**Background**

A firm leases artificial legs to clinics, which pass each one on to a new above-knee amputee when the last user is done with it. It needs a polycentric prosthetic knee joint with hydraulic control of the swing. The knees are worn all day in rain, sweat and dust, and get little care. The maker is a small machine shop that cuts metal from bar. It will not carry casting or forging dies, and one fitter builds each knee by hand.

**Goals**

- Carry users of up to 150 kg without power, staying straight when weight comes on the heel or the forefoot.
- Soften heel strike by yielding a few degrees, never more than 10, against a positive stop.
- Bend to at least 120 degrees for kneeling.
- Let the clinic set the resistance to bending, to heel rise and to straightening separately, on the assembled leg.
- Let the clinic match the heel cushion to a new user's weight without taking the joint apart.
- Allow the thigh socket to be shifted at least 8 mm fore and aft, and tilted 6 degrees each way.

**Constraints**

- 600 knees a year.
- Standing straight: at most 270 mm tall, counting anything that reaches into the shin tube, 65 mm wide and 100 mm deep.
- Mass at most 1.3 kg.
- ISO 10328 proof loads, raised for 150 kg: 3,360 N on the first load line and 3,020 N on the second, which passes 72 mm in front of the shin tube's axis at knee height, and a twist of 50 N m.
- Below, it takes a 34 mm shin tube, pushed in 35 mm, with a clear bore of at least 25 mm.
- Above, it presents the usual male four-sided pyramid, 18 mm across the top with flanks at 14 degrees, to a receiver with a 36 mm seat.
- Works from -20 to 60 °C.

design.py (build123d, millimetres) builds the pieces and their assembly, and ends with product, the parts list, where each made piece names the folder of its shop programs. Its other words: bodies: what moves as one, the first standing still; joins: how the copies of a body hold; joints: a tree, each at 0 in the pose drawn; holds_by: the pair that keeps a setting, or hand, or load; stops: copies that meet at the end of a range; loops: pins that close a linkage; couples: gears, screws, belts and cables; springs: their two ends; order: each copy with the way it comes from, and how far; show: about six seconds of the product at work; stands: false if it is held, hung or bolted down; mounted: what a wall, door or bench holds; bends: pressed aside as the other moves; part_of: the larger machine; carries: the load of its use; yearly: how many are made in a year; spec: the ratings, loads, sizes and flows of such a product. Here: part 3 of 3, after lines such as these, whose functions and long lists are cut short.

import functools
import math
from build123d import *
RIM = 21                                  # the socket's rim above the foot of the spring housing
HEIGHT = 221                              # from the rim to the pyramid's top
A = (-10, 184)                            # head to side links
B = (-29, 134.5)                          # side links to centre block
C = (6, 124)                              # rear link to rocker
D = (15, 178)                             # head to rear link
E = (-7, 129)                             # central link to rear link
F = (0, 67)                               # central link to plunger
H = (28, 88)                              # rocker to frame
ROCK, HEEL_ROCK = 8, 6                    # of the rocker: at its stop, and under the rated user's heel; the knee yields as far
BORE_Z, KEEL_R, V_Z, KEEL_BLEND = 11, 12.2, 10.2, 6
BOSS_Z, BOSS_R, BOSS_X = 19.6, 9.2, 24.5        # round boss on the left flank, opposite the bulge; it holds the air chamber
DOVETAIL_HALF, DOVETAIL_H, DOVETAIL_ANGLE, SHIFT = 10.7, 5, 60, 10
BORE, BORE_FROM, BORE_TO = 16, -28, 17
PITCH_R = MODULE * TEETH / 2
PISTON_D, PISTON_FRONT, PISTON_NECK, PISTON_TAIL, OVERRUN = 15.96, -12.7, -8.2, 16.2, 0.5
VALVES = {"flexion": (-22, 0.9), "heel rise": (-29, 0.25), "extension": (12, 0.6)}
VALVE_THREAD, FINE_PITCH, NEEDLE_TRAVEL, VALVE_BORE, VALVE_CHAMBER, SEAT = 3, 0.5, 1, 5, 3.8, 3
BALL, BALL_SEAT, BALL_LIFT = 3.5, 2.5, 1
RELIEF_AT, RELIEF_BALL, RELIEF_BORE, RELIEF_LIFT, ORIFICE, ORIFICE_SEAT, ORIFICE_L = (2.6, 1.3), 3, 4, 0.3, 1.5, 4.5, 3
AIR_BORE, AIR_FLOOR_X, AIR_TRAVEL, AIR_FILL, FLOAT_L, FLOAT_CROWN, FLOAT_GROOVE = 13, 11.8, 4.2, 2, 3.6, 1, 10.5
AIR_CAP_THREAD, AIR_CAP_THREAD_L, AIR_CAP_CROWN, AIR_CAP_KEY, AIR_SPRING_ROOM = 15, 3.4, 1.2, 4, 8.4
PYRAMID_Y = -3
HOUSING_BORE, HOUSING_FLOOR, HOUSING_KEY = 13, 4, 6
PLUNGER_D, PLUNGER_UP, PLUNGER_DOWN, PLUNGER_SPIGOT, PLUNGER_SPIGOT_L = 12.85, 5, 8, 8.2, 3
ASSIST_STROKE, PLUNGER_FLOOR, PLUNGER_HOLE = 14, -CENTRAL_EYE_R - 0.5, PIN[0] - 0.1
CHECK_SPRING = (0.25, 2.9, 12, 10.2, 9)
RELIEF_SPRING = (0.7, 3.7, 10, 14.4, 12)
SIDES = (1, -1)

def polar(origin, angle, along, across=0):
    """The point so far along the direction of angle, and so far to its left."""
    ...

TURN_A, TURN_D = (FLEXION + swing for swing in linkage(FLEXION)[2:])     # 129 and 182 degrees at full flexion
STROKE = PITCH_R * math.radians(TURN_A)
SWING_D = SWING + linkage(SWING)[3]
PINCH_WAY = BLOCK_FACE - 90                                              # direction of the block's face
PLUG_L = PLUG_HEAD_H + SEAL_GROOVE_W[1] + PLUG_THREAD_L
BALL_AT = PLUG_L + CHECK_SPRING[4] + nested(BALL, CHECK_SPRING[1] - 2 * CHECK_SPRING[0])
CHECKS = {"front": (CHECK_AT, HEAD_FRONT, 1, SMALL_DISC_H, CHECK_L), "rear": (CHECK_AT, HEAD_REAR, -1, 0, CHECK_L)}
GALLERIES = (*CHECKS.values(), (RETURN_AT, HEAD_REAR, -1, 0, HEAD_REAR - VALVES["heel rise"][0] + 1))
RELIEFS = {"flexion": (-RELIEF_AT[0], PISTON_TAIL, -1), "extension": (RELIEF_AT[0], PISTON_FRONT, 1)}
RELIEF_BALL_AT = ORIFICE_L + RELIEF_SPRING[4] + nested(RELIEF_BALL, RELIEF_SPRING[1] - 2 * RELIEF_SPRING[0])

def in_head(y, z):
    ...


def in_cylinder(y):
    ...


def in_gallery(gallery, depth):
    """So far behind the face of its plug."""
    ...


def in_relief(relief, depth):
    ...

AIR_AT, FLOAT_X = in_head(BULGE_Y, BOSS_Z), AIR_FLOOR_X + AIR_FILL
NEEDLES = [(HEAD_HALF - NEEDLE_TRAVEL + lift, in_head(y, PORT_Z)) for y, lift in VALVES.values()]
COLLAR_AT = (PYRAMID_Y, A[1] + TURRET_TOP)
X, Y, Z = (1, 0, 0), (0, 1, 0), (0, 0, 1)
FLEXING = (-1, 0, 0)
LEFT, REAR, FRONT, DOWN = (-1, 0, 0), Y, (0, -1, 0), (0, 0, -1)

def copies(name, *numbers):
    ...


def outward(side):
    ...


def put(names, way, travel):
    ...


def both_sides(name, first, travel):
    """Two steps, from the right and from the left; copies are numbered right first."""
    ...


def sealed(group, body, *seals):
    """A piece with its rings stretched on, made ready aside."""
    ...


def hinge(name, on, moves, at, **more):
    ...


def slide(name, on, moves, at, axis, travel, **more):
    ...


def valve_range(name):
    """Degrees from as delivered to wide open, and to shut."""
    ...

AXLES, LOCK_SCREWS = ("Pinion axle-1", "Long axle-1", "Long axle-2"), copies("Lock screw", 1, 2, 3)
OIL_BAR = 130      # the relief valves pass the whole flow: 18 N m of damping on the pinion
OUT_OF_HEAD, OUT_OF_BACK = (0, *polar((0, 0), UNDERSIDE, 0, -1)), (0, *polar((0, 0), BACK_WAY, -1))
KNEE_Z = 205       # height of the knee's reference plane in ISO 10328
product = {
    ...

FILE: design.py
    "joints": [
        hinge("stance cushion", "frame", "rocker", H, range=[-ROCK, 0], after={"knee": 0}),
        hinge("axis C", "rocker", "rear link", C),
        hinge("knee", "rear link", "head", D, range=[0, TURN_D], after={"stance cushion": 0}, holds_by="hand"),
        hinge("axis A", "head", "side links", A),
        hinge("axis E", "rear link", "central link", E),
        slide("assist", "frame", "plunger", (0, *F), DOWN, (0, ASSIST_STROKE)),
        slide("damper", "head", "piston", in_cylinder(0), FRONT, (-OVERRUN, STROKE + OVERRUN)),
        slide("air chamber", "head", "air piston", (-FLOAT_X, *AIR_AT), LEFT, (-AIR_FILL, AIR_TRAVEL - AIR_FILL), holds_by="load"),
        slide("shift", "head", "collar", (0, *COLLAR_AT), FRONT, (0, SHIFT), holds_by=["Gib-1", "Collar-1"]),
        *({"name": f"{name} valve", "type": "screw", "on": "head", "moves": f"{name} needle", "at": [-x, *at], "axis": X,
           "pitch": FINE_PITCH, "range": valve_range(name), "holds_by": [f"Needle seal-{k}", "Head-1"]} for k, (name, (x, at)) in enumerate(zip(VALVES, NEEDLES), 1)),
        *(slide(f"{name} check", "head", f"{name} check ball", in_gallery(check, BALL_AT), (0, -check[2], 0), (0, BALL_LIFT), holds_by="load") for name, check in CHECKS.items()),
        *(slide(f"{name} relief", "piston", f"{name} relief ball", in_relief(relief, RELIEF_BALL_AT), (0, -relief[2], 0), (0, RELIEF_LIFT), holds_by="load") for name, relief in RELIEFS.items()),
        {"name": "preload", "type": "screw", "on": "frame", "moves": "housing", "at": [0, 0, 0], "axis": Z, "pitch": 1, "range": [-720, 720]},      # 60 to 82 N
    ],
    "loops": [{"between": ["frame", "side links"], "at": [0, *B], "axis": FLEXING},
              {"between": ["central link", "plunger"], "at": [0, *F], "axis": FLEXING}],
    "couples": [{"follows": "damper", "drive": "axis A", "ratio": -math.radians(PITCH_R), "between": ["Piston-1", "Pinion axle-1"]}],
    "stops": [{"joint": "knee", "at": 0, "between": ["Rear link-1", "Stop pad-1"]},
              {"joint": "knee", "at": TURN_D, "between": ["Stop pad-2", "Head-1"]},
              {"joint": "stance cushion", "at": 0, "between": ["Rocker-1", "Frame-1"]},
              {"joint": "stance cushion", "at": -ROCK, "between": ["Rocker-1", "Centre block-1"]},
              *({"joint": "shift", "at": end, "between": ["Pyramid-1", "Head-1"]} for end in (0, SHIFT)),
              *({"joint": f"{name} valve", "at": end, "between": [f"Valve needle-{k}", stop]}
                for k, name in enumerate(VALVES, 1) for end, stop in zip(valve_range(name), (f"Needle keeper-{k}", "Head-1"))),
              *({"joint": f"{name} check", "at": BALL_LIFT, "between": [f"Check ball-{k}", f"Gallery plug-{k}"]} for k, name in enumerate(CHECKS, 1)),
              {"joint": "air chamber", "at": -AIR_FILL, "between": ["Air piston-1", "Head-1"]},
              {"joint": "air chamber", "at": AIR_TRAVEL - AIR_FILL, "between": ["Air piston-1", "Air cap-1"]}],
    "bends": [["Stance bumper-1", "Rocker-1"]],
    "springs": [{"copy": "Assist spring-1", "from": ["housing", [0, 0, HOUSING_FLOOR]], "to": ["plunger", [0, 0, F[1] - PLUNGER_DOWN]]},
                {"copy": "Air spring-1", "from": ["head", [AIR_CAP_CROWN - BOSS_X, *AIR_AT]], "to": ["air piston", [-FLOAT_X - FLOAT_CROWN, *AIR_AT]]},
                *({"copy": f"Check spring-{k}", "from": ["head", in_gallery(check, PLUG_L)], "to": [f"{name} check ball", in_gallery(check, PLUG_L + CHECK_SPRING[4])]}
                  for k, (name, check) in enumerate(CHECKS.items(), 1)),
                *({"copy": f"Relief spring-{k}", "from": ["piston", in_relief(relief, ORIFICE_L)], "to": [f"{name} relief ball", in_relief(relief, ORIFICE_L + RELIEF_SPRING[4])]}
                  for k, (name, relief) in enumerate(RELIEFS.items(), 1))],
    "order": [
        put(["Frame-1"], Z, 0),
        put(["Tube clamp screw-1"], X, 30),
        put(["Bumper shim-1"], FRONT, 20),
        put(["Stance bumper-1"], FRONT, 20),
        put(["Bumper screw-1"], DOWN, 55),
        {"group": "central link", "steps": [put(["Central link-1"], Z, 0), put(copies("Pin bush", 1, 2), X, 10)]},
        {"group": "rear link", "steps": [put(["Rear link-1"], Z, 0), put(copies("Axle bush", 7, 8), X, 15), put(["Stop pad-2"], OUT_OF_BACK, 10),
                                         put(["@central link"], FRONT, 20), put(["Link pin-1"], X, 15)]},
        {"group": "rocker", "steps": [put(["Rocker-1"], Z, 0), *both_sides("Axle bush", 5, 15), put(["@rear link"], Z, 75), put(["Rocker axle-1"], X, 25),
                                      put(["Plunger-1"], DOWN, 15), put(["Link pin-2"], X, 15)]},
        {"put": ["@rocker"], "path": [[0, 1.9, 0], [0, 0, 80]]},
        put(copies("Axle shim", 5, 6), REAR, 25),
        put(["Long axle-2"], X, 60),
        *both_sides("Axle cap", 5, 15),
        {"group": "block", "steps": [put(["Centre block-1"], Z, 0), put(["Long axle-1"], X, 60),
                                     put(["Slotted screw-1"], (0, *polar((0, 0), PINCH_WAY, 0, -1)), 25), *both_sides("Axle shim", 1, 15)]},
        put(["@block"], Z, 115),
        put(copies("Pivot shim", 1, 2), Z, 60),
        *both_sides("Pivot screw", 1, 25),
        *both_sides("Block dowel", 1, 25),
        sealed("air piston", "Air piston-1", "Air piston seal-1"),
        sealed("bare piston", "Piston-1", "Piston seal-1", "Glide ring-1"),
        {"group": "piston", "steps": [put(["@bare piston"], Z, 0), *(put([f"{name}-{k}"], (0, -way, 0), 25)
                                                                     for k, (_, _, way) in enumerate(RELIEFS.values(), 1) for name in ("Relief ball", "Relief spring", "Orifice plug"))]},
        *(sealed(f"bare gland {k}", f"Gland-{k}", f"Axle seal-{k}", f"Gland seal-{k}") for k in (1, 2)),
        *({"group": f"gland {k}", "steps": [put([f"@bare gland {k}"], Z, 0), both_sides("Axle bush", 1, 15)[k - 1]]} for k in (1, 2)),
        *(sealed(f"needle {k}", f"Valve needle-{k}", f"Needle seal-{k}") for k in (1, 2, 3)),
        *({"group": f"valve {k}", "steps": [put([f"@needle {k}"], Z, 0), put([f"Needle keeper-{k}"], LEFT, 10)]} for k in (1, 2, 3)),
        *(sealed(f"plug {k}", f"Gallery plug-{k}", f"Plug seal-{k}") for k in (1, 2, 3)),
        sealed("ring", "Front ring-1", "Ring seal-1"),
        {"group": "head", "steps": [      # the damper is filled and bled before its port plug is shut
            put(["Head-1"], Z, 0), put(["Stop pad-1"], OUT_OF_HEAD, 10),
            *(put([f"@valve {k}"], LEFT, 20) for k in (1, 2, 3)),
            *(put([f"{name}-{k}"], (0, -check[2], 0), 25) for k, check in enumerate(CHECKS.values(), 1) for name in ("Check ball", "Check spring")),
            *(put([f"@plug {k}"], (0, -gallery[2], 0), 25) for k, gallery in enumerate(GALLERIES, 1)), put(["Plug disc-1"], FRONT, 5),
            put(["@air piston"], LEFT, 15), put(["Air spring-1"], LEFT, 15), put(["Air cap-1"], LEFT, 10),
            put(["@piston"], FRONT, 55), put(["Pinion axle-1"], X, 50), put(["@gland 1"], X, 25), put(["@gland 2"], LEFT, 25),
            put(["@ring"], FRONT, 10), put(["Ring disc-1"], FRONT, 5), put(["Port plug-1"], FRONT, 10)]},
        put(["@head"], (0, -1, 1), 40),
        put(copies("Axle shim", 7, 8), REAR, 25),
        put(["Short axle-1"], X, 45),
        *both_sides("Thrust washer", 1, 10),
        *({"group": f"side link {k}", "steps": [put([f"Side link-{k}"], Z, 0), put([f"Axle bush-{k + 2}"], outward(-side), 15)]} for k, side in enumerate(SIDES, 1)),
        put(["@side link 1"], X, 20), put(["@side link 2"], LEFT, 20),
        *both_sides("Axle shim", 3, 5), *both_sides("Axle cap", 1, 15), *both_sides("Axle cap", 3, 15),
        put(["Collar-1"], FRONT, 45),
        put(["Gib-1"], REAR, 45),
        put(LOCK_SCREWS, X, 15),
        put(["Collar screw-1"], X, 40),
        put(["Pyramid-1"], Z, 20),
        put(["Stem dowel-1"], LEFT, 20),
        {"group": "housing", "steps": [put(["Spring housing-1"], Z, 0), put(["Assist spring-1"], Z, 70)]},
        put(["@housing"], DOWN, 75),
    ],
    "show": [{"move": {"knee": knee, "stance cushion": rock}, "seconds": seconds}
             for knee, rock, seconds in ((0, -HEEL_ROCK, 0.5), (0, 0, 0.5), (SWING_D, 0, 0.7), (0, 0, 0.7), (TURN_D, 0, 1.8), (0, 0, 1.8))],
    "carries": [{"on": ["Pyramid-1"], "newtons": 1500}],      # a user of 150 kg
    "spec": {"grams": 1124, "size": [None, None, RIM + HEIGHT],
             "loads": [{"on": "Pyramid-1", "newtons": 3360, "way": [0.19, 0.2, -1], "at": [-50, -52, KNEE_Z]},      # ISO 10328 proof loads I and II on their lines, raised by half for 150 kg
                       {"on": "Pyramid-1", "newtons": 3020, "way": [0.03, -0.11, -1], "at": [-35, -72, KNEE_Z]},
                       {"on": "Pyramid-1", "newtons": 250, "way": X, "at": [0, PYRAMID_Y - 200, RIM + HEIGHT]},      # its 50 N m of twist
                       {"on": "Pyramid-1", "newtons": 1500, "way": [0, -0.12, -1], "at": [0, -65, RIM + HEIGHT]},      # the user's weight on the forefoot
                       {"on": "Pyramid-1", "newtons": 1500, "way": [0, 0.06, -1], "at": [0, 19, RIM + HEIGHT]},      # and on the heel
                       {"in": "Head-1", "bar": OIL_BAR}],
             "flows": [{"of": "hydraulic oil", "bar": OIL_BAR, "in": list(in_cylinder(BORE_FROM + 3)), "out": [0, *in_head(PISTON_TAIL - 4, BORE_Z - 6.5)], "bore": 1,
                        "open": {"flexion valve": valve_range("flexion")[0], "rear check": BALL_LIFT}, "shut": {f"{name} valve": valve_range(name)[1] for name in VALVES}}]},
}
